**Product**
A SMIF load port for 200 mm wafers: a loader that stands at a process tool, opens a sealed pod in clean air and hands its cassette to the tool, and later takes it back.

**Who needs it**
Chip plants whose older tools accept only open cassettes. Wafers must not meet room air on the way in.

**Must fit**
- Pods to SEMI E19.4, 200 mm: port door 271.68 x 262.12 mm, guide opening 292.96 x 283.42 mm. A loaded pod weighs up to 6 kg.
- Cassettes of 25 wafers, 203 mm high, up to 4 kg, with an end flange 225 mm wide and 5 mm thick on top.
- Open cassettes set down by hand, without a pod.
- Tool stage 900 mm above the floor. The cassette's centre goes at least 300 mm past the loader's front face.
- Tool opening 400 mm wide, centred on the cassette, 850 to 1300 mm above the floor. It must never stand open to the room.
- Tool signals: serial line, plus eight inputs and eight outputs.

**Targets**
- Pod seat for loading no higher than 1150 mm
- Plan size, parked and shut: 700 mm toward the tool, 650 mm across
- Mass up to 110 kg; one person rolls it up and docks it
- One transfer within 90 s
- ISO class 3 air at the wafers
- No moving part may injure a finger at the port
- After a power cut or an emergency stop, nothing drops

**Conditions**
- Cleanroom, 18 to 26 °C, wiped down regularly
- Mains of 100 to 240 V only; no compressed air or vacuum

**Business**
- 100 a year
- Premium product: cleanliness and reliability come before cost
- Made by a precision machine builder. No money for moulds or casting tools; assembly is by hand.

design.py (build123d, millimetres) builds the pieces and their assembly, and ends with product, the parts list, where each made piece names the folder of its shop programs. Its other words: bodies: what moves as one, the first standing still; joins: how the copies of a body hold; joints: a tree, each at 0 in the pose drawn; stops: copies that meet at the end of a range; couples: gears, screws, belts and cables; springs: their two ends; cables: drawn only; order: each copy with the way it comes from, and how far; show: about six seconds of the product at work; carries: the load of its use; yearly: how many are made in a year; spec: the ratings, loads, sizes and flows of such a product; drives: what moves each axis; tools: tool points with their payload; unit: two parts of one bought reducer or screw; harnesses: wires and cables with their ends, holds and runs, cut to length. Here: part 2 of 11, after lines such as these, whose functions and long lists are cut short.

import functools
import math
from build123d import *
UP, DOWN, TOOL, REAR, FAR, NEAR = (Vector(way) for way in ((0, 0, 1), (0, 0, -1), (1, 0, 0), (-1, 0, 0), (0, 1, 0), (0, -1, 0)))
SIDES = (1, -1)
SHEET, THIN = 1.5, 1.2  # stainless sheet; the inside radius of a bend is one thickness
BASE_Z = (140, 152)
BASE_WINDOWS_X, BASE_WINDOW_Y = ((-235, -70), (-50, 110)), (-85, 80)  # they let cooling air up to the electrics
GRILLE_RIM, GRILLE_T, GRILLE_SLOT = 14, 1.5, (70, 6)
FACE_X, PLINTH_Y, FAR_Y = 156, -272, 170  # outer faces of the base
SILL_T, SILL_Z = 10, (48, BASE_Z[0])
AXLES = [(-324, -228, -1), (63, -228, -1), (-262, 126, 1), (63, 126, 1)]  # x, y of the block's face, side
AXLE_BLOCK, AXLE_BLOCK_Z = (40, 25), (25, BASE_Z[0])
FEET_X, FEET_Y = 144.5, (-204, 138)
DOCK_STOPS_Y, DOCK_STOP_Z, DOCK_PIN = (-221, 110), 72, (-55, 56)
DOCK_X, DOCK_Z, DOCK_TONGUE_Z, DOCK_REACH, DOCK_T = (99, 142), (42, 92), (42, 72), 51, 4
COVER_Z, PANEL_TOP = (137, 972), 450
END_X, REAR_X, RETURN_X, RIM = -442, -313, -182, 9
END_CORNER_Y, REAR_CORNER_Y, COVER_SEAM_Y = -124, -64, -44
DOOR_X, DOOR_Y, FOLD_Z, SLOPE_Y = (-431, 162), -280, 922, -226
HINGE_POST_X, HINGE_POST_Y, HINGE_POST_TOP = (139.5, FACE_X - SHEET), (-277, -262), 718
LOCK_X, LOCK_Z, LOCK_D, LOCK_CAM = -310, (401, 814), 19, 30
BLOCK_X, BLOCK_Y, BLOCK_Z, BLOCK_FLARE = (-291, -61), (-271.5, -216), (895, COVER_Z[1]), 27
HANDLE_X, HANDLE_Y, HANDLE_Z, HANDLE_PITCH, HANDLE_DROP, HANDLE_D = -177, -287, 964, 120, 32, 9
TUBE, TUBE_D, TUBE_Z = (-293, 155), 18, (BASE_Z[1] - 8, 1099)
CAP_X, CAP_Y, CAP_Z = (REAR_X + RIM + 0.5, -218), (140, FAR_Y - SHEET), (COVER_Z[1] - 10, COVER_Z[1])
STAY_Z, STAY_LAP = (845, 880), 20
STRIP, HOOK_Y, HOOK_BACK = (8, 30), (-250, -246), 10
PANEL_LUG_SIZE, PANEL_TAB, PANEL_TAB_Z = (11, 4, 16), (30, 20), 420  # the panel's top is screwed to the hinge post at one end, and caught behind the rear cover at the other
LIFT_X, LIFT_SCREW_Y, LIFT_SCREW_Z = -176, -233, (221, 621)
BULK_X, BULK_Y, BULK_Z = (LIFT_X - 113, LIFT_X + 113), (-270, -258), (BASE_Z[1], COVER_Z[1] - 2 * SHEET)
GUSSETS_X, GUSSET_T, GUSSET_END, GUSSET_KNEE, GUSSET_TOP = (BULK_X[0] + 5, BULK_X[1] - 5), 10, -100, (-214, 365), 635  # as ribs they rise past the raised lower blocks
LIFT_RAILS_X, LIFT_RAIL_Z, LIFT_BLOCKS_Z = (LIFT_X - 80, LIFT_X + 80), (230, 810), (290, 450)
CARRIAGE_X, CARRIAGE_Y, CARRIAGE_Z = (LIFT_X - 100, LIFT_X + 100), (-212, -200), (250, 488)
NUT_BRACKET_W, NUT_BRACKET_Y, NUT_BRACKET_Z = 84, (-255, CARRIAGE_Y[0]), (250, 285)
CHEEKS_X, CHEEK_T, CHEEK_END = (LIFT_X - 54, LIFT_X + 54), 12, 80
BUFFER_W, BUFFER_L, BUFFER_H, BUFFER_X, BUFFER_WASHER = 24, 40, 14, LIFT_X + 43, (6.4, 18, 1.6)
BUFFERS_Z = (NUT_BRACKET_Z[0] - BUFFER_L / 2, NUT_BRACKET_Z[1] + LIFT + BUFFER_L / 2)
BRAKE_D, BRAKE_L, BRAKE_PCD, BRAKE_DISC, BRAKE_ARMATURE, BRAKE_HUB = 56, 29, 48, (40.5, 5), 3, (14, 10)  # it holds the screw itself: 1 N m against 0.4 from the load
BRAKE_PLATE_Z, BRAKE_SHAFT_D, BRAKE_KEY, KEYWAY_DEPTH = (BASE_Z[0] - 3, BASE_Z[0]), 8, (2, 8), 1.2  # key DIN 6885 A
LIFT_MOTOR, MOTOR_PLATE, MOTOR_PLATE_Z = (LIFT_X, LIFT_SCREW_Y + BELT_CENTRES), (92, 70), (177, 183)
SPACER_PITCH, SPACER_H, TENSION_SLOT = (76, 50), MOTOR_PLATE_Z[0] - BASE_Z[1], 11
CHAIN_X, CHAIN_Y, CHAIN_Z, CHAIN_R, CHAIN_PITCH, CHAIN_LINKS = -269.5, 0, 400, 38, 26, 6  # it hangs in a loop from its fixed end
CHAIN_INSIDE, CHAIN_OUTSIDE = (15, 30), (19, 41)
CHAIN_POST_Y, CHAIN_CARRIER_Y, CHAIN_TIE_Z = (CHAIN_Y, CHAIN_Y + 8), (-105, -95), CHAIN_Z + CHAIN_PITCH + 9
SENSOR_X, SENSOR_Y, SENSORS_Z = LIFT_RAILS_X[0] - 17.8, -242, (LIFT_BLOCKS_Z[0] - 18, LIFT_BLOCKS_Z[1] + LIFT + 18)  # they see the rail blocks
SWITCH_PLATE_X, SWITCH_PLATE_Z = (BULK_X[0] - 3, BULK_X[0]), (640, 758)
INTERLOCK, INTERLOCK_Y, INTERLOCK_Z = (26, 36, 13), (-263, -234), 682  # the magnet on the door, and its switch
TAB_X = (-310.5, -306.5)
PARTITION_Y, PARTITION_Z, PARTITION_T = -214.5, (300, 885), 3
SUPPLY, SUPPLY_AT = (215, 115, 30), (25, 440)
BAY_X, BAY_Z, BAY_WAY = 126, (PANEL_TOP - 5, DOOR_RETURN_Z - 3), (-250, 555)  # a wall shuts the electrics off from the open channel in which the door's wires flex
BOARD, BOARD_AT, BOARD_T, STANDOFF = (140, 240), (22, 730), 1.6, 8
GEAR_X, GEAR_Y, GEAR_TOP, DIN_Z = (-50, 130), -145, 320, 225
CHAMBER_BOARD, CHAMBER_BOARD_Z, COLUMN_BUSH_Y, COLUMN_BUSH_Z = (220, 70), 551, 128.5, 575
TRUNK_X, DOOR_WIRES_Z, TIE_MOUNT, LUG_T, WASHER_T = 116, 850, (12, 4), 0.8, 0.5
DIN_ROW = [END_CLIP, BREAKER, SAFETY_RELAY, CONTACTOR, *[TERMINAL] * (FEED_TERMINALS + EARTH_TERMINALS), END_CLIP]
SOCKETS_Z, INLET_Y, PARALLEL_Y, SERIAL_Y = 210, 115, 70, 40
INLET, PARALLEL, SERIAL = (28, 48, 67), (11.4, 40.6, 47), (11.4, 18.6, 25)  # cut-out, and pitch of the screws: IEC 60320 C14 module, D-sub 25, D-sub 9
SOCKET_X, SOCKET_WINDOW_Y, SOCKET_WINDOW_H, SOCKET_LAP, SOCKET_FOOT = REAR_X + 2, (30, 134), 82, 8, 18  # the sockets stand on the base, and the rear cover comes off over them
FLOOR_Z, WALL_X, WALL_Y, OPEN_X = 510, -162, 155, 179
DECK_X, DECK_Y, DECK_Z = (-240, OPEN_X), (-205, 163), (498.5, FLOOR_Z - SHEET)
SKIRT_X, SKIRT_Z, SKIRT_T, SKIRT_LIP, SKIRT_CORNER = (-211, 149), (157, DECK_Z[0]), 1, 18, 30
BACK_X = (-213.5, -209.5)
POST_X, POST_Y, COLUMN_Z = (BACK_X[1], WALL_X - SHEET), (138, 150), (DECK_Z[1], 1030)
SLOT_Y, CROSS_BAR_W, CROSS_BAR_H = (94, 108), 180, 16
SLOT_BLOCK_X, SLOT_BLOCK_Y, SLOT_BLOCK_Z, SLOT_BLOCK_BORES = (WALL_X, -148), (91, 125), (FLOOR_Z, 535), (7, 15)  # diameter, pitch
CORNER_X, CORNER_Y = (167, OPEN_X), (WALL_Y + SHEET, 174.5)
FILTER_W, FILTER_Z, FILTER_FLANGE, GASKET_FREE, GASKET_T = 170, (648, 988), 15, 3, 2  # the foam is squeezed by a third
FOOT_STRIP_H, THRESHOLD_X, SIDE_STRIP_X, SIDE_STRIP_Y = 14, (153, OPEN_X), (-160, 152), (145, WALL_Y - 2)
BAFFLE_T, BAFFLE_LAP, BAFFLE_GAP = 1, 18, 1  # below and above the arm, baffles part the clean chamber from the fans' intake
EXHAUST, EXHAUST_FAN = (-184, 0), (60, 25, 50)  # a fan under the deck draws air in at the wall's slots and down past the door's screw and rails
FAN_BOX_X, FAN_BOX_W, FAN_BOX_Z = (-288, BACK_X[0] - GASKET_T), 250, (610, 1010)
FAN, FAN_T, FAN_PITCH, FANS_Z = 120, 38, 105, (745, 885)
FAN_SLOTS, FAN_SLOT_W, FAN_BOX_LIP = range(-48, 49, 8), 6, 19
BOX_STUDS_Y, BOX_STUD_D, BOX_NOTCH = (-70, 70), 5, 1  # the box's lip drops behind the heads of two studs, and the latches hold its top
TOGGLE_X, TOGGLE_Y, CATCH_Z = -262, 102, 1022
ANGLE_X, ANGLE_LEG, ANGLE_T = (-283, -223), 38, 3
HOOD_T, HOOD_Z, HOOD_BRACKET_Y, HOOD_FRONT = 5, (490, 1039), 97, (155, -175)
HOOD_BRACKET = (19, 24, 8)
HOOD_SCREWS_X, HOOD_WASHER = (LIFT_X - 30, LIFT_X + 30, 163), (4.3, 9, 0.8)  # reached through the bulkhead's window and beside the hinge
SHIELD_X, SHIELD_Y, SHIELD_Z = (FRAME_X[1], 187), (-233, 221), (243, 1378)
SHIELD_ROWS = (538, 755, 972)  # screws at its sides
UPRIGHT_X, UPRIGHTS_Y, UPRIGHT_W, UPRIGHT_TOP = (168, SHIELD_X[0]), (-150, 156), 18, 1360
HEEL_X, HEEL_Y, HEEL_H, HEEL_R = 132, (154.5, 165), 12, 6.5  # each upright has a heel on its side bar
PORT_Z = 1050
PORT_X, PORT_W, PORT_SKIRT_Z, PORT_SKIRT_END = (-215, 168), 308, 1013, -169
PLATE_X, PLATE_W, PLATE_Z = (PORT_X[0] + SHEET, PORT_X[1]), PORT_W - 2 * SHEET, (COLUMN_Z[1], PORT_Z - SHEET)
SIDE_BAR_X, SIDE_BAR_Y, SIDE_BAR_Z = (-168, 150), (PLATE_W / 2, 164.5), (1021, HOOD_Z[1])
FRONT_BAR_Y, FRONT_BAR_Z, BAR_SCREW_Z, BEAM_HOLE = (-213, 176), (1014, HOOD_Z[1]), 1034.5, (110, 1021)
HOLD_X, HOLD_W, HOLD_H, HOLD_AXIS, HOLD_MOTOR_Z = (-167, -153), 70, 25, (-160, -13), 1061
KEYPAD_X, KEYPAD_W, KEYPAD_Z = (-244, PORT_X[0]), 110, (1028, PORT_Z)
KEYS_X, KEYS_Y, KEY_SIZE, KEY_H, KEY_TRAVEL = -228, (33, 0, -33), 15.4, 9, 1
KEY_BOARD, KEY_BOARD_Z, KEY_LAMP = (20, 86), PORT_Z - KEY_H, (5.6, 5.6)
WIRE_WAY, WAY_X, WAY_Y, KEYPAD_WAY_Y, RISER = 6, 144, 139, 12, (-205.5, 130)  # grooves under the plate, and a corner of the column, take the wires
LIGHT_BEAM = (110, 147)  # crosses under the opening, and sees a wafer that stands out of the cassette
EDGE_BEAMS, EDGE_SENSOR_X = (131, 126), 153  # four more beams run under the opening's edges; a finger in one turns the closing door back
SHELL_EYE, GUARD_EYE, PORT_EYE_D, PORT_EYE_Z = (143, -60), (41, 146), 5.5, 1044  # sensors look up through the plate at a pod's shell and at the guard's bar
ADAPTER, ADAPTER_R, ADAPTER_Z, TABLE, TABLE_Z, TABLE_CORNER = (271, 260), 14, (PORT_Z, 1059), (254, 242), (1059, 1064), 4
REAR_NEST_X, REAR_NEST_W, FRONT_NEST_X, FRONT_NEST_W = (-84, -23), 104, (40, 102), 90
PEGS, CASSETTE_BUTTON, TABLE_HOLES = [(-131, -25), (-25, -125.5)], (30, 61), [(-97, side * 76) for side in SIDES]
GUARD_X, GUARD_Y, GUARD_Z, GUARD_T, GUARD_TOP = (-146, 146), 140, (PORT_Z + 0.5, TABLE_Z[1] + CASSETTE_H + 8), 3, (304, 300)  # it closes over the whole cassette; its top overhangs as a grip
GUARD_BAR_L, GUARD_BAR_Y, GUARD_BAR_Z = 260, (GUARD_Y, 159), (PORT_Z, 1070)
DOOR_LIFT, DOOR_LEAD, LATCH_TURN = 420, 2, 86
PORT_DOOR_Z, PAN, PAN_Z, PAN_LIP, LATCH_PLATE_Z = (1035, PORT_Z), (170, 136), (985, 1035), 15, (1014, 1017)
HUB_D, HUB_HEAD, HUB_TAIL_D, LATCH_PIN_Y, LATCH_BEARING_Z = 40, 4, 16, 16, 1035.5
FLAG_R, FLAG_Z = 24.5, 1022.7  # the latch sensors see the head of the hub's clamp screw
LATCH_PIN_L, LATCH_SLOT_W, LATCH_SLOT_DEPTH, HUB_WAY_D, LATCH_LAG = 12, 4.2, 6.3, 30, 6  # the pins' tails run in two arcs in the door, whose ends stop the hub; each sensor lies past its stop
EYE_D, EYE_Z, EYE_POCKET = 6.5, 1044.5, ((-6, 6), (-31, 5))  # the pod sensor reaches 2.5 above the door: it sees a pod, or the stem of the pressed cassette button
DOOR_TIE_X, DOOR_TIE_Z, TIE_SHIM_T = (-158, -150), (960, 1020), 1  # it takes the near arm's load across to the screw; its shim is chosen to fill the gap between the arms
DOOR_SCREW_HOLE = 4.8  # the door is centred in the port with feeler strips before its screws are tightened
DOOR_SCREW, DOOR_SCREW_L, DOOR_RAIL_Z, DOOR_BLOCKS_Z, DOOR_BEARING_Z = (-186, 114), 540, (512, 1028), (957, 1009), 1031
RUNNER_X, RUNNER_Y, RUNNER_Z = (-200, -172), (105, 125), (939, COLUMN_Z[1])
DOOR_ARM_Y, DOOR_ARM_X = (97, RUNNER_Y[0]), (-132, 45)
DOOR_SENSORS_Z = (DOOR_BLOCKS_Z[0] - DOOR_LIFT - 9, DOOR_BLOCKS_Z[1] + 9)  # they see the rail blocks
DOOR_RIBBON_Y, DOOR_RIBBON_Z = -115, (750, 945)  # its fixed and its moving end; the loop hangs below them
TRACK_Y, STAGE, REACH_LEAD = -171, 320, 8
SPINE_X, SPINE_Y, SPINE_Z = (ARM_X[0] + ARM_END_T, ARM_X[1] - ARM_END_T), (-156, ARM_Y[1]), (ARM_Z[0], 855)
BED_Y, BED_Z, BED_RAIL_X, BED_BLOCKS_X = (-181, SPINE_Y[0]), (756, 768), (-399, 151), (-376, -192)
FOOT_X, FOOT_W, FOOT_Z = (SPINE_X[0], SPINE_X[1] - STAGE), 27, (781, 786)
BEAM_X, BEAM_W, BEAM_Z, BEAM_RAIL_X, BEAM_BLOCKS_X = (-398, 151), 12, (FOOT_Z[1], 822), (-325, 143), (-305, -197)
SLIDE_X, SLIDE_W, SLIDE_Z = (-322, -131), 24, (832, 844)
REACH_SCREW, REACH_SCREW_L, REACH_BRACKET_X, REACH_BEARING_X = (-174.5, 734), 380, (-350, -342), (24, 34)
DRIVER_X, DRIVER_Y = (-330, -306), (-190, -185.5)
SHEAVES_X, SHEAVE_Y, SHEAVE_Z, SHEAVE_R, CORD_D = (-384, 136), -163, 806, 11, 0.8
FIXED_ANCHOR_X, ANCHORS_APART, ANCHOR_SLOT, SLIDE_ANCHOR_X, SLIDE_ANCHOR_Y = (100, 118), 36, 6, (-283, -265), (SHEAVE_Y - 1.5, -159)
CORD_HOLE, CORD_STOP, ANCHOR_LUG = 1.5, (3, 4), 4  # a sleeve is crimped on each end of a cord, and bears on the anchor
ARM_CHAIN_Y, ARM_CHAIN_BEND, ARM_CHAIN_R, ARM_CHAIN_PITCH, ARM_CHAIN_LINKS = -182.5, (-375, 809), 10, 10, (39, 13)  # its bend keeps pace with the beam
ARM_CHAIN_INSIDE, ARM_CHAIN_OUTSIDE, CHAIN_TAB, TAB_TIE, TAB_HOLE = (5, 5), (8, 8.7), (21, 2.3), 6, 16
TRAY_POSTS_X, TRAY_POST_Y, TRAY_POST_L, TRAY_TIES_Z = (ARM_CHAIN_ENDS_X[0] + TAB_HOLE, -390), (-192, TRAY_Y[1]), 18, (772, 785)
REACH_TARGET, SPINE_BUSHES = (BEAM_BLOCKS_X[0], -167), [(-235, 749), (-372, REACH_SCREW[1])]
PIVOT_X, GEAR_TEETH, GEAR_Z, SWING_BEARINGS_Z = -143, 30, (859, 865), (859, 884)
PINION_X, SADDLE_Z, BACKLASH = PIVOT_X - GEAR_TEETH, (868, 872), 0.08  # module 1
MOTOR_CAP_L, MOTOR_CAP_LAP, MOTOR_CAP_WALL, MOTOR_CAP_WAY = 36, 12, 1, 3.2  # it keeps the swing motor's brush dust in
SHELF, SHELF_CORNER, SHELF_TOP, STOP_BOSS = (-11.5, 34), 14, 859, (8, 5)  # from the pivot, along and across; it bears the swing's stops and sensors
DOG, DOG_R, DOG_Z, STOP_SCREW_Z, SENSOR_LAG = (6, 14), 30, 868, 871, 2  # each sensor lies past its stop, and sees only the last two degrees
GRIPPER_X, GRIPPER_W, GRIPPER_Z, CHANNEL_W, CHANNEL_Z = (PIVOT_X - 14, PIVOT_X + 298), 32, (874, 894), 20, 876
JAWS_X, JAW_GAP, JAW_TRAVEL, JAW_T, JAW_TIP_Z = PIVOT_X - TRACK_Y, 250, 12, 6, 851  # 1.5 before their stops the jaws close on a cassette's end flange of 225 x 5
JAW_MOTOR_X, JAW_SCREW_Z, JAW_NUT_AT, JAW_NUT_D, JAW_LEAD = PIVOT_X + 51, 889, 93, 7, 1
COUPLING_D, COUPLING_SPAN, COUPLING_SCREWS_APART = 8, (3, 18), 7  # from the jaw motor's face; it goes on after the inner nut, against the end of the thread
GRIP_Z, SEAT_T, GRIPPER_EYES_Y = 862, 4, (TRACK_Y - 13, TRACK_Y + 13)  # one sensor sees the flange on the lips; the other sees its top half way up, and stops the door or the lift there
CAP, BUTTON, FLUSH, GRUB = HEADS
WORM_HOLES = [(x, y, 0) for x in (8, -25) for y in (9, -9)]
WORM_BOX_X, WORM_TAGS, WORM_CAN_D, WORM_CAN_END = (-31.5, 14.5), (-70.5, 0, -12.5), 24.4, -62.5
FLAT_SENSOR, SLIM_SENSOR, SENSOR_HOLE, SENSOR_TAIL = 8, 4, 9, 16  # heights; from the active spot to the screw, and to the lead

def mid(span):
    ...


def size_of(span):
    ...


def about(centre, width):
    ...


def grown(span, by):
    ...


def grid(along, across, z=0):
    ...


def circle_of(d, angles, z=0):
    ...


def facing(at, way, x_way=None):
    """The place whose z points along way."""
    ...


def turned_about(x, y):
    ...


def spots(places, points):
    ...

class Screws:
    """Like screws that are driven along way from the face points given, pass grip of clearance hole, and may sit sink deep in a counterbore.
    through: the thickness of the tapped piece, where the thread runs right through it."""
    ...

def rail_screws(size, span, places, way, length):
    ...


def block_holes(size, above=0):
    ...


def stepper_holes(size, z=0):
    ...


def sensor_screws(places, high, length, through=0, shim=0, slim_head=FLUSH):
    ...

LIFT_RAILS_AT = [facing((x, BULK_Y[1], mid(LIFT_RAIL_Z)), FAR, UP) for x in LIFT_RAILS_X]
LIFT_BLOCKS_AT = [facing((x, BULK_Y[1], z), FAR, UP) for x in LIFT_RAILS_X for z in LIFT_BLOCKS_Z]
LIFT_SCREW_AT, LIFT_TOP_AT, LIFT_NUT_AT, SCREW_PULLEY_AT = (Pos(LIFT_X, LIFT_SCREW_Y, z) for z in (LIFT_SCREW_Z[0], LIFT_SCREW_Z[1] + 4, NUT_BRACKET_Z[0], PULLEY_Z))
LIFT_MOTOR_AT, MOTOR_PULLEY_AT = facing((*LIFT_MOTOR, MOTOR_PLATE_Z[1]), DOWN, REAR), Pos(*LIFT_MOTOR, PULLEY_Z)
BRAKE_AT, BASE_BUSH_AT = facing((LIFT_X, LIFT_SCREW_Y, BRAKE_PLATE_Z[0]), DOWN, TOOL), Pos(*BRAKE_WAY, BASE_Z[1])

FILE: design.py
BUFFER_WASHERS_AT = [facing((BUFFER_X, BULK_Y[1] + BUFFER_H, z), FAR) for at in BUFFERS_Z for z in about(at, BUFFER_L / 2)]
CHAIN_AT = facing((CHAIN_X, CHAIN_Y - CHAIN_R - CHAIN_OUTSIDE[0] / 2, CHAIN_Z - CHAIN_LINKS * CHAIN_PITCH), NEAR, UP)
CHAIN_ENDS = [Rot(turn, 0, 0) * Pos(CHAIN_LINKS * CHAIN_PITCH, 0, -CHAIN_R - CHAIN_OUTSIDE[0] / 2) for turn in (0, 180)]
CHAIN_HOLES = [(CHAIN_PITCH / 2, side * 10.5, 2) for side in SIDES]
SENSORS_AT = [facing((SENSOR_X, SENSOR_Y, z), TOOL) for z in SENSORS_Z]
SENSOR_NUTS_AT = [facing((x, SENSOR_Y, z), way) for z, wall in zip(SENSORS_Z, (about(GUSSETS_X[0], GUSSET_T), SWITCH_PLATE_X)) for x, way in zip(wall, (REAR, TOOL))]
MAGNET_AT, INTERLOCK_AT = facing((TAB_X[1], INTERLOCK_Y[0], INTERLOCK_Z), TOOL, FAR), facing((SWITCH_PLATE_X[0], INTERLOCK_Y[1], INTERLOCK_Z), REAR, FAR)
INTERLOCK_HOLES = [(0, side * 11, INTERLOCK[2]) for side in SIDES]
SUPPLY_PLACE = facing((SUPPLY_AT[0], PARTITION_Y - PARTITION_T, SUPPLY_AT[1]), NEAR, UP)
BOARD_PLACE = facing((BOARD_AT[0], PARTITION_Y - PARTITION_T - STANDOFF, BOARD_AT[1]), NEAR, TOOL)
BOARD_HOLES = [(x, k * (BOARD[1] / 2 - 5), 0) for k in (-1, 0, 1) for x in about(0, BOARD[0] - 10)]
CHAMBER_BOARD_PLACE = facing((BACK_X[0] - STANDOFF, 0, CHAMBER_BOARD_Z), REAR, NEAR)
CHAMBER_BOARD_HOLES = [(k * (CHAMBER_BOARD[0] / 2 - 5), y, 0) for k in (-1, 0, 1) for y in about(0, CHAMBER_BOARD[1] - 10)]
STANDOFFS_AT = [place * Pos(x, y, -STANDOFF) for place, holes in ((BOARD_PLACE, BOARD_HOLES), (CHAMBER_BOARD_PLACE, CHAMBER_BOARD_HOLES)) for x, y, _ in holes]
DIN_AT = facing((mid(GEAR_X), GEAR_Y - PARTITION_T, DIN_Z), NEAR, TOOL)
DIN_ROW_AT = [DIN_AT * Pos(sum(device[0] for device in DIN_ROW[:k]) - sum(device[0] for device in DIN_ROW) / 2, 0) for k in range(len(DIN_ROW))]
INLET_AT, PARALLEL_AT, SERIAL_AT = (facing((SOCKET_X, y, SOCKETS_Z), REAR, FAR) for y in (INLET_Y, PARALLEL_Y, SERIAL_Y))
SCREWLOCKS_AT = [place * Pos(0, y, SHEET) for place, socket in ((PARALLEL_AT, PARALLEL), (SERIAL_AT, SERIAL)) for y in about(0, socket[2])]
DOOR_RAILS_AT = [facing((DOOR_SCREW[0], side * POST_Y[0], mid(DOOR_RAIL_Z)), NEAR * side, UP) for side in SIDES]
DOOR_BLOCKS_AT = [facing((DOOR_SCREW[0], side * POST_Y[0], z), NEAR * side, UP) for side in SIDES for z in DOOR_BLOCKS_Z]
DOOR_MOTOR_AT, DOOR_NUT_AT = Pos(*DOOR_SCREW, DECK_Z[0]), Pos(*DOOR_SCREW, RUNNER_Z[0])
LATCH_MOTOR_AT = Pos(0, 0, LATCH_PLATE_Z[0])
PORT_ENDS = [Rot(0, 0, 0), Rot(0, 0, 180)]
HOLD_MOTORS_AT = [end * Pos(*HOLD_AXIS, HOLD_MOTOR_Z) * Rot(0, 0, 90) for end in PORT_ENDS]
KEYS_AT = [Pos(KEYS_X, y, KEY_BOARD_Z) for y in KEYS_Y]
FANS_AT = [facing((FAN_BOX_X[0] + THIN, 0, z), TOOL, FAR) for z in FANS_Z]
EXHAUST_AT = Pos(*EXHAUST, DECK_Z[0] - EXHAUST_FAN[1])
TOGGLES_AT = [Pos(TOGGLE_X, side * TOGGLE_Y, FAN_BOX_Z[1]) for side in SIDES]
BOX_STUDS_AT = [facing((BACK_X[0], y, FAN_BOX_Z[0] + THIN - FAN_BOX_LIP + BOX_NOTCH - BOX_STUD_D / 2), REAR) for y in BOX_STUDS_Y]
ANGLES_AT = [Pos(), turned_about(mid(ANGLE_X), 0)]
HOOD_WASHERS_AT = [facing((x, DECK_Y[0] - HOOD_T, mid(DECK_Z)), NEAR) for x in HOOD_SCREWS_X]
SHIELD_AT = facing((SHIELD_X[0], mid(SHIELD_Y), mid(SHIELD_Z)), REAR, FAR)
SHIELD_HALVES = [SHIELD_AT * end * SHIELD_AT.inverse() for end in PORT_ENDS]
CATCHES_AT = [Pos(PORT_X[0], side * TOGGLE_Y, CATCH_Z) for side in SIDES]
BED_RAIL_AT, BEAM_RAIL_AT = Pos(mid(BED_RAIL_X), TRACK_Y, BED_Z[1]), Pos(mid(BEAM_RAIL_X), TRACK_Y, BEAM_Z[1])
BED_BLOCKS_AT, BEAM_BLOCKS_AT = [Pos(x, TRACK_Y, BED_Z[1]) for x in BED_BLOCKS_X], [Pos(x, TRACK_Y, BEAM_Z[1]) for x in BEAM_BLOCKS_X]
REACH_MOTOR_AT, REACH_NUT_AT, REACH_BEARING_AT = (facing((x, *REACH_SCREW), TOOL, FAR) for x in (REACH_BRACKET_X[0], DRIVER_X[0], REACH_BEARING_X[0]))
SHEAVES_AT = [facing((x, SHEAVE_Y, SHEAVE_Z), FAR, TOOL) for x in SHEAVES_X]
SWING_MOTOR_AT = Pos(PINION_X, TRACK_Y, SADDLE_Z[1]) * Rot(180, 0, 0)
WORM_MOTORS_AT = [LATCH_MOTOR_AT, SWING_MOTOR_AT]
MOTOR_CAP_AT = SWING_MOTOR_AT * facing((WORM_CAN_END + MOTOR_CAP_LAP - MOTOR_CAP_L, *WORM_TAGS[1:]), TOOL)
JAW_MOTOR_AT = facing((JAW_MOTOR_X, TRACK_Y, JAW_SCREW_Z), TOOL, FAR)
COUPLING_AT = JAW_MOTOR_AT * Pos(0, 0, COUPLING_SPAN[0])
JAWS_AT = [Pos(JAWS_X, TRACK_Y) * end * Pos(JAW_GAP / 2, 0, JAW_TIP_Z) for end in PORT_ENDS]
JAW_NUTS_AT = [facing((JAWS_X + side * JAW_NUT_AT, TRACK_Y, JAW_SCREW_Z), TOOL * side) for side in SIDES]
ANCHORS_AT = [Pos(), Pos(-ANCHORS_APART, 0)]
CORD_ENDS_X = [(FIXED_ANCHOR_X[0], SLIDE_ANCHOR_X[1] - ANCHOR_LUG), (FIXED_ANCHOR_X[1] - ANCHORS_APART, SLIDE_ANCHOR_X[0] + ANCHOR_LUG)]
CORD_STOPS_AT = [[facing((x, SHEAVE_Y, z), way) for x, z in zip(ends, about(SHEAVE_Z, 2 * SHEAVE_R))] for ends, way in zip(CORD_ENDS_X, (REAR, TOOL))]
ARM_CHAIN_AT = Pos(ARM_CHAIN_BEND[0], ARM_CHAIN_Y, ARM_CHAIN_BEND[1])
ARM_CHAIN_ENDS = [Rot(turn, 0, 0) * Pos(links * ARM_CHAIN_PITCH, 0, -ARM_CHAIN_R - ARM_CHAIN_OUTSIDE[0] / 2) for links, turn in zip(ARM_CHAIN_LINKS, (0, 180))]
ARM_CHAIN_ENDS_AT = [ARM_CHAIN_AT * end for end in ARM_CHAIN_ENDS]
DOOR_SENSORS_AT = [facing((BACK_X[1] + THIN, -RISER[1], z), TOOL, way) for z, way in zip(DOOR_SENSORS_Z, (UP, DOWN))]
LATCH_SENSORS_AT = [Rot(0, 0, turn) * facing((0, FLAG_R, PORT_DOOR_Z[0]), DOWN, FAR) for turn in grown((0, LATCH_TURN), LATCH_LAG)]
REACH_SENSOR_AT = facing((REACH_TARGET[0], SPINE_Y[0], SLIDE_Z[1] + 6), NEAR, REAR)
SWING_ENDS = [facing((PIVOT_X + DOG_R, TRACK_Y, 0), UP, FAR), facing((PIVOT_X, TRACK_Y + DOG_R, 0), UP, TOOL)]  # the dog leaves each along x
SWING_SENSORS_AT = [end * Pos(-SENSOR_LAG, 0, SHELF_TOP) for end in SWING_ENDS]
STOP_NUTS_AT = [end * facing((SHELF[0], 0, STOP_SCREW_Z), REAR, FAR) for end in SWING_ENDS]
POD_SENSOR_AT = facing((*CASSETTE_BUTTON, EYE_Z - SLIM_SENSOR), UP, NEAR)
CASSETTE_SENSOR_AT = facing((JAWS_X, GRIPPER_EYES_Y[0], GRIPPER_Z[0] - SEAT_T), DOWN, REAR)
TOUCH_SENSOR_AT = facing((JAWS_X, GRIPPER_EYES_Y[1], GRIPPER_Z[0]), DOWN, REAR)
PORT_EYES_AT = [facing((*eye, PORT_EYE_Z - SLIM_SENSOR), UP, way) for eye, way in ((SHELL_EYE, FAR), (GUARD_EYE, REAR))]
LIGHT_BEAM_AT = facing((*LIGHT_BEAM, PLATE_Z[0]), DOWN, REAR)
EDGE_SENSORS_AT = [*(facing((x, LIGHT_BEAM[1], PLATE_Z[0] - SLIM_SENSOR), UP, TOOL) for x in about(0, 2 * EDGE_BEAMS[0])),
                   facing((EDGE_SENSOR_X, EDGE_BEAMS[1], PLATE_Z[0] - SLIM_SENSOR), UP, NEAR), facing((EDGE_SENSOR_X, -EDGE_BEAMS[1], PLATE_Z[0]), DOWN, FAR)]
REFLECTORS_AT = [*(facing((x, -SIDE_BAR_Y[0], PLATE_Z[0] - 4.2), FAR, TOOL) for x in (LIGHT_BEAM[0], *about(0, 2 * EDGE_BEAMS[0]))),
                 *(facing((WALL_X, side * EDGE_BEAMS[1], PLATE_Z[0] - 4.2), TOOL, FAR) for side in SIDES)]
RIBBON_CLIPS_AT = [facing((x, DOOR_RIBBON_Y, z), TOOL, UP) for x, z in zip((BACK_X[1], RUNNER_X[1]), DOOR_RIBBON_Z)]
COLUMN_BUSHES_AT = [facing((BACK_X[0], side * COLUMN_BUSH_Y, COLUMN_BUSH_Z), REAR) for side in SIDES]
SPINE_BUSHES_AT = [facing((x, SPINE_Y[1], z), FAR) for x, z in SPINE_BUSHES]
FAN_BUSH_AT = facing((FAN_BOX_X[0] + 20, 75, FAN_BOX_Z[0]), DOWN)
BAY_BUSH_AT = facing((BAY_X, *BAY_WAY), REAR)
EARTHS_AT = [facing((BACK_X[0], -122, 555), REAR), *(Pos(x, y, BASE_Z[1]) for x, y in ((105, -235), (100, -254), (-347, -200), (-262, 88)))]
EARTH_STUDS_AT = [facing((85, DOOR_Y + SHEET, DOOR_WIRES_Z - 35), FAR), facing((-245, FAR_Y - SHEET, BASE_Z[1] + 65), NEAR),
                  facing((FACE_X - SHEET, -240, BASE_Z[1] + 65), REAR), facing((END_X + SHEET, -200, BASE_Z[1] + 65), TOOL), facing((SOCKET_X + SHEET, 88, SOCKETS_Z + 36), TOOL)]
EARTH_WASHERS_AT = [*EARTHS_AT, *(place * Pos(0, 0, 1) for place in EARTH_STUDS_AT)]
CHAMBER_LUG, BASE_LUG, FRONT_LUG, END_LUG, REAR_LUG, DOOR_LUG, COVER_LUG, PANEL_LUG, END_COVER_LUG, SOCKET_LUG = spots(EARTH_WASHERS_AT, [(0, 0, WASHER_T)])

# Screws, studs, axle bolts and single nuts are set with thread locker; in or through plastics they carry a nylon patch instead

# Screws of the base and the covers
NEAR_SILL_Y, FAR_SILL_Y = (PLINTH_Y + SHEET, PLINTH_Y + SHEET + SILL_T), (FAR_Y - SHEET - SILL_T, FAR_Y - SHEET)
SILL_SCREWS = Screws(FLUSH, 5, 25, DOWN, 12, [(x, y, BASE_Z[1]) for y, row in ((NEAR_SILL_Y[1] - 4, (-310, -30, 115)), (FAR_SILL_Y[0] + 4, (-260, -70, 115))) for x in row])
FRONT_SILL_SCREWS = Screws(FLUSH, 5, 25, DOWN, 12, [(FEET_X, y, BASE_Z[1]) for y in (-240, -55, 100)])
AXLE_BLOCK_SCREWS = Screws(FLUSH, 6, 25, DOWN, 12, [(x + dx, y - side * AXLE_BLOCK[1] / 2, BASE_Z[1]) for x, y, side in AXLES for dx in (-11, 11)])
GRILLE_X, GRILLE_Y = grown((BASE_WINDOWS_X[0][0], BASE_WINDOWS_X[1][1]), GRILLE_RIM), grown(BASE_WINDOW_Y, GRILLE_RIM)
GRILLE_SCREWS = Screws(BUTTON, 4, 8, UP, GRILLE_T, [(x, y, BASE_Z[0] - GRILLE_T) for x in (*grown(GRILLE_X, -8), mid(GRILLE_X)) for y in grown(GRILLE_Y, -8)])
PLINTH_SCREWS = Screws(BUTTON, 4, 8, FAR, SHEET, [(x, PLINTH_Y, 58) for x in (-250, -121)], through=SILL_T)
PLINTH_BOLT = Screws(BUTTON, 6, 10, FAR, SHEET, [(-183, PLINTH_Y, 68)])
FAR_PLINTH_SCREWS = Screws(BUTTON, 4, 8, NEAR, SHEET, [(x, FAR_Y, 58) for x in (-200, 0)], through=SILL_T)
DOCK_SCREWS = [Screws(FLUSH, 5, 16, NEAR * side, DOCK_T + SHEET, [(x, y + side * DOCK_T, 66) for x in (116, 129)]) for y, side in ((PLINTH_Y, -1), (FAR_Y, 1))]
PANEL_SCREWS = Screws(BUTTON, 5, 10, REAR, SHEET, [(FACE_X, y, mid(BASE_Z)) for y in (*DOCK_STOPS_Y, DOCK_PIN[0] + 10)])
PANEL_LUG_SCREW = Screws(FLUSH, 4, 20, FAR, size_of(HINGE_POST_Y), [(HINGE_POST_X[1] - 6, HINGE_POST_Y[0], PANEL_TOP - PANEL_LUG_SIZE[2] / 2)], through=PANEL_LUG_SIZE[1])
FAR_COVER_SCREWS = Screws(BUTTON, 4, 8, NEAR, SHEET, [(x, FAR_Y, mid(BASE_Z)) for x in (-200, -160, 70)])
REAR_COVER_SCREWS = Screws(BUTTON, 4, 8, TOOL, SHEET, [(REAR_X, y, mid(BASE_Z)) for y in (0, 130)])
END_COVER_SCREWS = Screws(BUTTON, 4, 8, TOOL, SHEET, [(END_X, y, mid(BASE_Z)) for y in (-250, -150)])
STAY_SCREWS = Screws(BUTTON, 4, 8, FAR, SHEET, [(BULK_X[0] + STAY_LAP / 2, BULK_Y[0] - SHEET, z) for z in grown(STAY_Z, -8)])
STRIP_SCREWS = Screws(BUTTON, 4, 6, TOOL, SHEET, [(REAR_X, y, z) for y in about(COVER_SEAM_Y, 15) for z in (300, 620, 940)], through=STRIP[0])
STRIP_FOOT_SCREWS = Screws(CAP, 3, 20, UP, 12, [(REAR_X + SHEET + 4, y, BASE_Z[0]) for y in about(COVER_SEAM_Y, 15)])
CAP_SCREWS = Screws(BUTTON, 4, 8, NEAR, SHEET, [(x, FAR_Y, mid(CAP_Z)) for x in (-272, -230)])
TUBE_SCREW = Screws(GRUB, 4, 6, FAR, 0, [(TUBE[0], CAP_Y[0], mid(CAP_Z))])
HINGE_POST_SCREW = Screws(CAP, 6, 20, UP, 12, [(mid(HINGE_POST_X), mid(HINGE_POST_Y), BASE_Z[0])], 6.5)
BLOCK_SCREWS = Screws(BUTTON, 5, 10, FAR, SHEET, [(LIFT_X + dx, BLOCK_Y[0], BLOCK_Z[0] + 14) for dx in (-96, -32, 32, 96)], through=size_of(BULK_Y))
LUG_SCREWS = Screws(BUTTON, 5, 20, NEAR, SHEET + size_of(BULK_Y), [(x, BULK_Y[1], HANDLE_Z) for x in about(HANDLE_X, HANDLE_PITCH)], travel=70)
CAM_SCREWS = [Screws(BUTTON, 5, 10, NEAR, 3, [(LOCK_X, BULK_Y[1] + 3, z)]) for z in LOCK_Z]

# Screws of the lift and the electrics
BULK_SCREWS = Screws(CAP, 6, 25, UP, 12, [(LIFT_X + dx, mid(BULK_Y), BASE_Z[0]) for dx in (-100, -45, 45, 100)], 6.5)
GUSSET_SCREWS = Screws(CAP, 5, 20, UP, 12, [(x, y, BASE_Z[0]) for x in GUSSETS_X for y in (-222, GUSSET_END - 15)])
GUSSET_BACK_SCREWS = Screws(CAP, 5, 20, FAR, 12, [(x, BULK_Y[0], z) for x in GUSSETS_X for z in (195, 290, 360, 442, 505, 565, GUSSET_TOP - 12)])
LIFT_RAIL_SCREWS = rail_screws(15, LIFT_RAIL_Z, LIFT_RAILS_AT, NEAR, 16)
SUPPORT_SCREWS = Screws(CAP, 6, 45, NEAR, 35, spots([LIFT_SCREW_AT], [(x, 10, z) for x in (-23, 23) for z in (-8, -21)]) + spots([LIFT_TOP_AT], [(x, 10, 0) for x in (-23, 23)]), through=size_of(BULK_Y))
LIFT_NUT_HOLES = circle_of(38, (0, 45, 135, 180, 225, 315), -10)
LIFT_NUT_SCREWS = Screws(CAP, 5, 20, UP, 10, spots([LIFT_NUT_AT], LIFT_NUT_HOLES))
BUFFER_SCREWS = Screws(CAP, 6, 25, NEAR, BUFFER_H + BUFFER_WASHER[2], spots(BUFFER_WASHERS_AT, [(0, 0, BUFFER_WASHER[2])]), through=size_of(BULK_Y))
SHOE_SCREWS = Screws(CAP, 4, 30, NEAR, 30, spots(LIFT_BLOCKS_AT, block_holes(15, 30)), 4.4)
NUT_BRACKET_SCREWS = Screws(CAP, 6, 25, NEAR, 12, [(x, CARRIAGE_Y[1], z) for x in about(LIFT_X, 66) for z in grown(NUT_BRACKET_Z, -9)])
CHEEK_SCREWS = Screws(CAP, 6, 20, FAR, 12, [(x, CARRIAGE_Y[0], z) for x in CHEEKS_X for z in (325, 400, 478)], 6.5)
LIFT_MOTOR_SCREWS = Screws(CAP, 5, 10, DOWN, 5, spots([LIFT_MOTOR_AT], stepper_holes(23, -5)))
SPACERS = spots([Pos(*LIFT_MOTOR, BASE_Z[1])], grid(*SPACER_PITCH))
MOTOR_PLATE_SCREWS = Screws(CAP, 5, 40, DOWN, SPACER_H + size_of(MOTOR_PLATE_Z), [(x, y, MOTOR_PLATE_Z[1]) for x, y, _ in SPACERS], through=size_of(BASE_Z))
MOTOR_PULLEY_SCREW = Screws(GRUB, 4, 4, NEAR, 0, spots([MOTOR_PULLEY_AT], [(0, 7.5, 16.5)]))
SCREW_PULLEY_SCREW = Screws(GRUB, 5, 8, NEAR, 0, spots([SCREW_PULLEY_AT], [(0, 12.5, 16.5)]))
BRAKE_HOLES = circle_of(BRAKE_PCD, (90, 210, 330), BRAKE_L)

BRAKE_SCREWS = Screws(CAP, 3, 40, UP, BRAKE_L + size_of(BRAKE_PLATE_Z), spots([BRAKE_AT], BRAKE_HOLES))
CHAIN_POST_SCREWS = Screws(CAP, 4, 20, UP, 12, [(x, mid(CHAIN_POST_Y), BASE_Z[0]) for x in about(CHAIN_X, 26)])
FIXED_CHAIN_SCREWS, MOVING_CHAIN_SCREWS = (Screws(BUTTON, 4, 8, way, 2, spots([CHAIN_AT * end], CHAIN_HOLES), through=size_of(holder))
                                           for end, way, holder in zip(CHAIN_ENDS, (FAR, NEAR), (CHAIN_POST_Y, CHAIN_CARRIER_Y)))
CHAIN_CARRIER_SCREWS = Screws(CAP, 4, 20, REAR, CHEEK_T, [(CHEEKS_X[0] + CHEEK_T / 2, mid(CHAIN_CARRIER_Y), z) for z in (365, 379)])
SWITCH_PLATE_SCREWS = Screws(CAP, 4, 12, TOOL, 3, [(SWITCH_PLATE_X[0], mid(BULK_Y), z) for z in grown(SWITCH_PLATE_Z, -10)])
MAGNET_SCREWS, INTERLOCK_SCREWS = (Screws(CAP, 4, 16, way, INTERLOCK[2] + size_of(plate), spots([place], INTERLOCK_HOLES), 4.5)
                                   for place, way, plate in ((MAGNET_AT, REAR, TAB_X), (INTERLOCK_AT, TOOL, SWITCH_PLATE_X)))
PARTITION_SCREWS = Screws(BUTTON, 5, 10, REAR, PARTITION_T, [(BULK_X[1] + PARTITION_T, mid(BULK_Y), z) for z in (315, 580, 870)])
PARTITION_POST_SCREWS = Screws(BUTTON, 5, 10, TOOL, PARTITION_T, [(HINGE_POST_X[0] - PARTITION_T, mid(HINGE_POST_Y), z) for z in (330, 430)])
SUPPLY_HOLES = grid(150, 50)
SUPPLY_SCREWS = Screws(BUTTON, 4, 6, NEAR, PARTITION_T, spots([SUPPLY_PLACE * Pos(0, 0, -PARTITION_T)], SUPPLY_HOLES))
BOARD_SCREWS = Screws(BUTTON, 3, 6, FAR, BOARD_T, spots([BOARD_PLACE * Pos(0, 0, BOARD_T)], BOARD_HOLES))
CHAMBER_BOARD_SCREWS = Screws(BUTTON, 3, 6, TOOL, BOARD_T, spots([CHAMBER_BOARD_PLACE * Pos(0, 0, BOARD_T)], CHAMBER_BOARD_HOLES))
GEAR_BRACKET_SCREWS = Screws(BUTTON, 5, 10, DOWN, PARTITION_T, [(x, GEAR_Y + 17, BASE_Z[1] + PARTITION_T) for x in grown(GEAR_X, -20)], through=size_of(BASE_Z))
DIN_SCREWS = Screws(BUTTON, 4, 8, FAR, 1 + PARTITION_T, spots([DIN_AT], [(-82, 0, 1), (82, 0, 1)]))
INLET_SCREWS = Screws(BUTTON, 3, 8, TOOL, 2 * SHEET, [(SOCKET_X - SHEET, INLET_Y, z) for z in about(SOCKETS_Z, INLET[2])])
SOCKET_PANEL_SCREWS = Screws(BUTTON, 4, 8, DOWN, SHEET, [(SOCKET_X + SOCKET_FOOT - 6, y, BASE_Z[1] + SHEET) for y in grown(SOCKET_WINDOW_Y, 2)])
BAY_SCREWS = Screws(BUTTON, 3, 6, FAR, SHEET, [(BAY_X + 8.5, PARTITION_Y - PARTITION_T - SHEET, z) for z in (*grown(BAY_Z, -20), mid(BAY_Z))], through=PARTITION_T)
BASE_EARTH_SCREWS, CHAMBER_EARTH_SCREW = (Screws(BUTTON, 4, length, way, WASHER_T + LUG_T, spots(places, [(0, 0, WASHER_T + LUG_T)]), through=size_of(plate))
                                          for length, way, places, plate in ((8, DOWN, EARTHS_AT[1:], BASE_Z), (6, TOOL, EARTHS_AT[:1], BACK_X)))

# Screws of the chamber
DECK_SCREWS = Screws(FLUSH, 6, 20, DOWN, 10, [(x, y, DECK_Z[1]) for x in CHEEKS_X for y in (-170, -60, 60)])
POST_SCREWS = Screws(CAP, 6, 25, UP, 10, [(x, side * mid(POST_Y), DECK_Z[0]) for side in SIDES for x in grown(POST_X, -8)])
CORNER_FOOT_SCREW = Screws(CAP, 4, 20, UP, 10, [(mid(CORNER_X), mid(CORNER_Y), DECK_Z[0])])
SKIRT_HOLES = [(SKIRT_X[1] - 10, y) for y in (-190, -35, 115)] + [(x, DECK_Y[1] - 10) for x in (mid(POST_X), -40, 105)]
SKIRT_SCREWS = Screws(BUTTON, 4, 8, UP, SKIRT_T, [(x, y, DECK_Z[0] - SKIRT_T) for x, y in SKIRT_HOLES], through=size_of(DECK_Z), path=[[0, 0, -20], [-12, -9, 0], [0, 0, -340]])  # past the hem
LINER_SCREWS = Screws(BUTTON, 3, 6, DOWN, SHEET, [(x, y, FLOOR_Z) for x in (8, 138) for y in (-161, 105)])
THRESHOLD_SCREWS = Screws(BUTTON, 3, 8, DOWN, 2 * SHEET, [(160, y, FLOOR_Z + SHEET) for y in (-176, -27, 122)], through=size_of(DECK_Z))
SIDE_STRIP_SCREWS = Screws(BUTTON, 3, 8, DOWN, 2 * SHEET, [(x, mid(SIDE_STRIP_Y), FLOOR_Z + SHEET) for x in (*grown(SIDE_STRIP_X, -10), mid(SIDE_STRIP_X))], through=size_of(DECK_Z))
LINER_WALL_SCREWS = Screws(BUTTON, 3, 6, FAR, SHEET, [(mid(CORNER_X), WALL_Y, z) for z in (570, 780, 990)])
BACK_SCREWS = Screws(FLUSH, 4, 12, TOOL, 4, [(BACK_X[0], side * mid(POST_Y), z) for side in SIDES for z in (545, 780, 995)])
CROSS_BARS_Z = grown(COLUMN_Z, -CROSS_BAR_H / 2)
CROSS_BAR_SCREWS = Screws(FLUSH, 4, 12, TOOL, 4, [(BACK_X[0], y, z) for z in CROSS_BARS_Z for y in (-60, 60)])
FOOT_STRIP_SCREWS, CENTRE_SCREWS = (Screws(BUTTON, 3, length, REAR, grip, [(POST_X[1] + grip, y, z) for y in (-78, 0, 78)])
                                    for length, grip, z in zip((8, 6), (2 * SHEET, SHEET), CROSS_BARS_Z))
WALL_STRIP_SCREWS = Screws(BUTTON, 3, 6, REAR, SHEET, [(WALL_X, side * mid(POST_Y), z) for side in SIDES for z in grown(COLUMN_Z, -45)])
LOWER_BAFFLE_SCREWS, UPPER_BAFFLE_SCREWS = (Screws(BUTTON, 3, 6, FAR, BAFFLE_T, [(WALL_X - BAFFLE_LAP + 6, -POST_Y[1] - BAFFLE_T, z) for z in row])
                                            for row in ((570, 690), (925, 1000)))
SLOT_BLOCK_SCREWS = Screws(CAP, 4, 30, DOWN, size_of(SLOT_BLOCK_Z) + SHEET,
                           [(mid(SLOT_BLOCK_X), side * mid(SLOT_BLOCK_Y), SLOT_BLOCK_Z[1]) for side in SIDES], 4.2, through=size_of(DECK_Z))
FILTER_HOLES = [(y, z) for y in about(0, FILTER_W + 16) for z in grown(FILTER_Z, -12)]
FILTER_SCREWS = Screws(BUTTON, 4, 8, TOOL, 4, [(FAN_BOX_X[1] - 2, y, z) for y, z in FILTER_HOLES])  # with thread sealant, as they pass the gasket
FAN_SCREWS = Screws(CAP, 4, 45, TOOL, THIN + FAN_T, spots(FANS_AT, grid(FAN_PITCH, FAN_PITCH, -THIN)))
EXHAUST_SCREWS = Screws(CAP, 4, 30, UP, EXHAUST_FAN[1], spots([EXHAUST_AT], grid(EXHAUST_FAN[2], EXHAUST_FAN[2])), through=size_of(DECK_Z))
TOGGLE_HOLES = [(-14, 5, 1), (-14, -5, 1)]
TOGGLE_SCREWS = Screws(BUTTON, 3, 6, DOWN, 1 + THIN, spots(TOGGLES_AT, TOGGLE_HOLES))
ANGLE_HOLES = [(x, -FAN_BOX_W / 2, z) for x, z in ((-271, 997), (-230, 989), (-230, 976))]
ANGLE_SCREWS = [Screws(BUTTON, 3, 6, FAR * side, THIN, spots([place], ANGLE_HOLES)) for place, side in zip(ANGLES_AT, SIDES)]
CATCH_HOLES = [(-SHEET, 5, 3), (-SHEET, -5, 3)]
CATCH_SCREWS = Screws(BUTTON, 3, 6, TOOL, 2 * SHEET, spots(CATCHES_AT, CATCH_HOLES), through=size_of(BACK_X))
HOOD_SCREWS = Screws(BUTTON, 4, 12, FAR, HOOD_T + HOOD_WASHER[2], spots(HOOD_WASHERS_AT, [(0, 0, HOOD_WASHER[2])]))
HOOD_TOP_SCREWS = Screws(FLUSH, 4, 12, DOWN, HOOD_T, [(-224, side * y, HOOD_Z[1] + HOOD_T) for side in SIDES for y in about(HOOD_BRACKET_Y, 15)])
HOOD_FRONT_SCREW = Screws(FLUSH, 4, 12, DOWN, HOOD_T, [(*HOOD_FRONT, HOOD_Z[1] + HOOD_T)])
HOOD_BRACKET_SCREWS = Screws(CAP, 3, 30, TOOL, HOOD_BRACKET[0] + SHEET, [(PORT_X[0] - HOOD_BRACKET[0], side * HOOD_BRACKET_Y, HOOD_Z[1] - HOOD_BRACKET[2] / 2) for side in SIDES])
SHIELD_SCREWS = Screws(FLUSH, 5, 16, REAR, 8, [(SHIELD_X[1], y, mid(DECK_Z)) for y in (-176, -25, 126)])
SHIELD_POST_SCREWS = Screws(FLUSH, 5, 16, REAR, 8, [(SHIELD_X[1], mid(CORNER_Y), z) for z in SHIELD_ROWS], through=size_of(CORNER_X))
FRAME_SCREWS = Screws(FLUSH, 4, 8, REAR, 4, [(SHIELD_X[1], y, 1008) for y in (-176, -21, 134)] + [(SHIELD_X[1], -215, z) for z in SHIELD_ROWS])
TRIM_SCREWS = Screws(GRUB, 3, 3, TOOL, 0, spots([SHIELD_AT], grid(size_of(SHIELD_Y) - 10, 730, 3) + grid(280, size_of(SHIELD_Z) - 10, 3)))
UPRIGHT_SCREWS = Screws(FLUSH, 5, 12, REAR, 4, [(SHIELD_X[1], y, z) for y in UPRIGHTS_Y for z in (1060, 1340)])
UPRIGHT_FOOT_SCREWS = Screws(CAP, 4, 30, UP, 25, [(173.5, y, FRONT_BAR_Z[0]) for y in UPRIGHTS_Y], 4.5)
HEEL_SCREWS = Screws(CAP, 5, 20, DOWN, HEEL_H, [(HEEL_X + 7, side * (HEEL_Y[0] + 5), SIDE_BAR_Z[1] + HEEL_H) for side in SIDES])

# Screws of the port, its door and the adapter
PLATE_SCREWS = Screws(CAP, 6, 25, DOWN, size_of(PLATE_Z), [(x, side * mid(POST_Y), PLATE_Z[1]) for side in SIDES for x in grown(POST_X, -8)], 6.5)
PORT_COVER_SCREWS = Screws(BUTTON, 4, 8, DOWN, SHEET, [(a * 155, b * 147, PORT_Z) for a in SIDES for b in SIDES])
SIDE_BAR_SCREWS = [Screws(CAP, 3, 16, NEAR * side, 12, [(mid(SIDE_BAR_X) + dx, side * SIDE_BAR_Y[1], BAR_SCREW_Z) for dx in (-90, 0, 90)], 3.5) for side in SIDES]
FRONT_BAR_SCREWS = Screws(CAP, 3, 16, REAR, 11, [(OPEN_X, y, BAR_SCREW_Z) for y in (-138, 0, 138)], 3)
CORNER_TOP_SCREW = Screws(CAP, 4, 30, DOWN, 25, [(mid(CORNER_X), 170, FRONT_BAR_Z[1])], 4.5)
HOLD_SCREWS = Screws(CAP, 4, 25, UP, 20, spots(PORT_ENDS, [(HOLD_X[1] - 5, y, PLATE_Z[0]) for y in (-28, 28)]), 4.5, travel=80)
KEYPAD_SCREWS = Screws(CAP, 3, 30, TOOL, size_of(KEYPAD_X) + SHEET, [(KEYPAD_X[0], y, 1037) for y in (-50, 50)], 6)
KEY_BOARD_SCREWS = Screws(BUTTON, 3, 6, UP, BOARD_T, [(KEYS_X, y, KEY_BOARD_Z - BOARD_T) for y in about(0, KEYS_Y[0])])
DOOR_RAIL_SCREWS = [rail_screws(12, DOOR_RAIL_Z, [place], FAR * side, 8) for place, side in zip(DOOR_RAILS_AT, SIDES)]
RUNNER_SCREWS = [Screws(CAP, 3, 25, FAR * side, 28, spots(places, block_holes(12, 28)), 6) for places, side in ((DOOR_BLOCKS_AT[:2], 1), (DOOR_BLOCKS_AT[2:], -1))]
DOOR_MOTOR_SCREWS = Screws(CAP, 3, 10, DOWN, 10, spots([DOOR_MOTOR_AT], stepper_holes(17, 10)), 3.5)
LEAD_NUT_HOLES = circle_of(16, (45, 135, 225, 315), -3.5)
DOOR_NUT_SCREWS = Screws(CAP, 3, 8, UP, 3.5, spots([DOOR_NUT_AT], LEAD_NUT_HOLES))
PORT_DOOR_SCREWS = Screws(CAP, 4, 20, DOWN, 15, [(x, side * mid(DOOR_ARM_Y), PORT_Z) for side in SIDES for x in (-120, -45, 30)], 4.5, clear=DOOR_SCREW_HOLE)
LATCH_MOTOR_SCREWS = Screws(FLUSH, 3, 6, DOWN, 3, spots([LATCH_MOTOR_AT * Pos(0, 0, 3)], WORM_HOLES))
LATCH_SPACERS = grid(44, 48, LATCH_PLATE_Z[1])
LATCH_PLATE_SCREWS = Screws(CAP, 3, 30, UP, PORT_DOOR_Z[0] - LATCH_PLATE_Z[0], [(x, y, LATCH_PLATE_Z[0]) for x, y, _ in LATCH_SPACERS])
FLAG_SCREW = Screws(CAP, 4, 20, NEAR, FLAG_R - 2 - HUB_TAIL_D / 2, [(0, FLAG_R - 2, FLAG_Z)], through=HUB_TAIL_D / 2)
DOOR_SENSOR_SCREWS = sensor_screws(DOOR_SENSORS_AT, FLAT_SENSOR, 10, size_of(BACK_X), THIN)
LATCH_SENSOR_SCREWS = sensor_screws(LATCH_SENSORS_AT, FLAT_SENSOR, 10)
POD_SENSOR_SCREW = Screws(BUTTON, 3, 8, UP, SLIM_SENSOR, spots([POD_SENSOR_AT], [(SENSOR_HOLE, 0, 0)]), through=PORT_Z - EYE_Z)
DOOR_TIE_SCREWS = [Screws(CAP, 4, 12, NEAR * side, size_of(DOOR_ARM_Y) + TIE_SHIM_T * (side < 0), [(mid(DOOR_TIE_X), side * DOOR_ARM_Y[1], z) for z in (968, 1008)], 4.4) for side in SIDES]
LIGHT_BEAM_SCREW = sensor_screws([LIGHT_BEAM_AT], SLIM_SENSOR, 8, slim_head=BUTTON)
EDGE_SENSOR_SCREWS = Screws(BUTTON, 3, 8, UP, SLIM_SENSOR, [(x, y, PLATE_Z[0] - SLIM_SENSOR) for x, y, _ in spots(EDGE_SENSORS_AT, [(SENSOR_HOLE, 0, 0)])])
PORT_EYE_SCREWS = Screws(BUTTON, 3, 8, UP, SLIM_SENSOR, spots(PORT_EYES_AT, [(SENSOR_HOLE, 0, 0)]), travel=25, through=PLATE_Z[1] - PORT_EYE_Z)
PAN_SCREWS = Screws(BUTTON, 3, 8, UP, SHEET, grid(PAN[0] + PAN_LIP + 1, PAN[1] - 30, PAN_Z[1] - SHEET), travel=70)
NEST_SCREWS = Screws(CAP, 3, 12, UP, TABLE_Z[1] - PORT_Z, [(x, y, PORT_Z) for nest in (REAR_NEST_X, FRONT_NEST_X) for x in grown(nest, -14) for y in about(0, 64)], 6)
GUARD_SCREWS = Screws(FLUSH, 3, 10, FAR, GUARD_T, [(x, GUARD_Y - GUARD_T, mid(GUARD_BAR_Z)) for x in (-100, -82, -9, 9, 82, 100)])

# Screws of the arm
SPINE_SCREWS = Screws(FLUSH, 5, 16, FAR, 6, [(x, SPINE_Y[0], z) for x in grown(POST_X, -8) for z in (722, 800, 846)], through=size_of(POST_Y))
BED_SCREWS = Screws(FLUSH, 4, 12, NEAR, 6, [(mid(BED_RAIL_X) + dx, SPINE_Y[1], mid(BED_Z)) for dx in range(-250, 251, 125)])
BED_RAIL_SCREWS = rail_screws(12, BED_RAIL_X, [BED_RAIL_AT], DOWN, 8)
BEAM_RAIL_SCREWS = rail_screws(9, BEAM_RAIL_X, [BEAM_RAIL_AT], DOWN, 8)
REACH_BRACKET_SCREWS, REACH_BEARING_SCREWS = (Screws(FLUSH, 3, 10, NEAR, 6, [(mid(x), SPINE_Y[1], z) for z in about(REACH_SCREW[1], 14)])
                                              for x in (REACH_BRACKET_X, REACH_BEARING_X))
REACH_MOTOR_SCREWS = Screws(CAP, 3, 8, REAR, 8, spots([REACH_MOTOR_AT], stepper_holes(14, 8)), 3.5)
REACH_NUT_SCREWS = Screws(CAP, 3, 8, TOOL, 3.5, spots([REACH_NUT_AT], LEAD_NUT_HOLES))
BEAM_SCREWS = Screws(FLUSH, 4, 12, UP, 5, [(x, TRACK_Y, FOOT_Z[0]) for x in (-392, -320, -248, -176)])
FOOT_SCREWS = Screws(BUTTON, 3, 8, DOWN, 5, spots(BED_BLOCKS_AT, block_holes(12, 5)))
DRIVER_SCREWS = Screws(BUTTON, 3, 10, DOWN, 5, [(x, TRACK_Y - 10, FOOT_Z[1] + 5) for x in grown(DRIVER_X, -6)])
SLIDE_SCREWS = Screws(CAP, 3, 10, DOWN, 7.5, spots(BEAM_BLOCKS_AT, block_holes(9, 7.5)))
FIXED_ANCHOR_SCREWS = Screws(CAP, 3, 12, NEAR, 6, spots(ANCHORS_AT, [(x, SPINE_Y[1], SHEAVE_Z - SHEAVE_R + 5) for x in grown(FIXED_ANCHOR_X, -3.5)]), through=8.5)
TRAY_POST_SCREWS = Screws(CAP, 3, 12, FAR, BED_Y[0] - TRAY_POST_Y[0], [(x, TRAY_POST_Y[0], mid(BED_Z)) for post in TRAY_POSTS_X for x in about(post, TRAY_POST_L / 2)], 3.5)
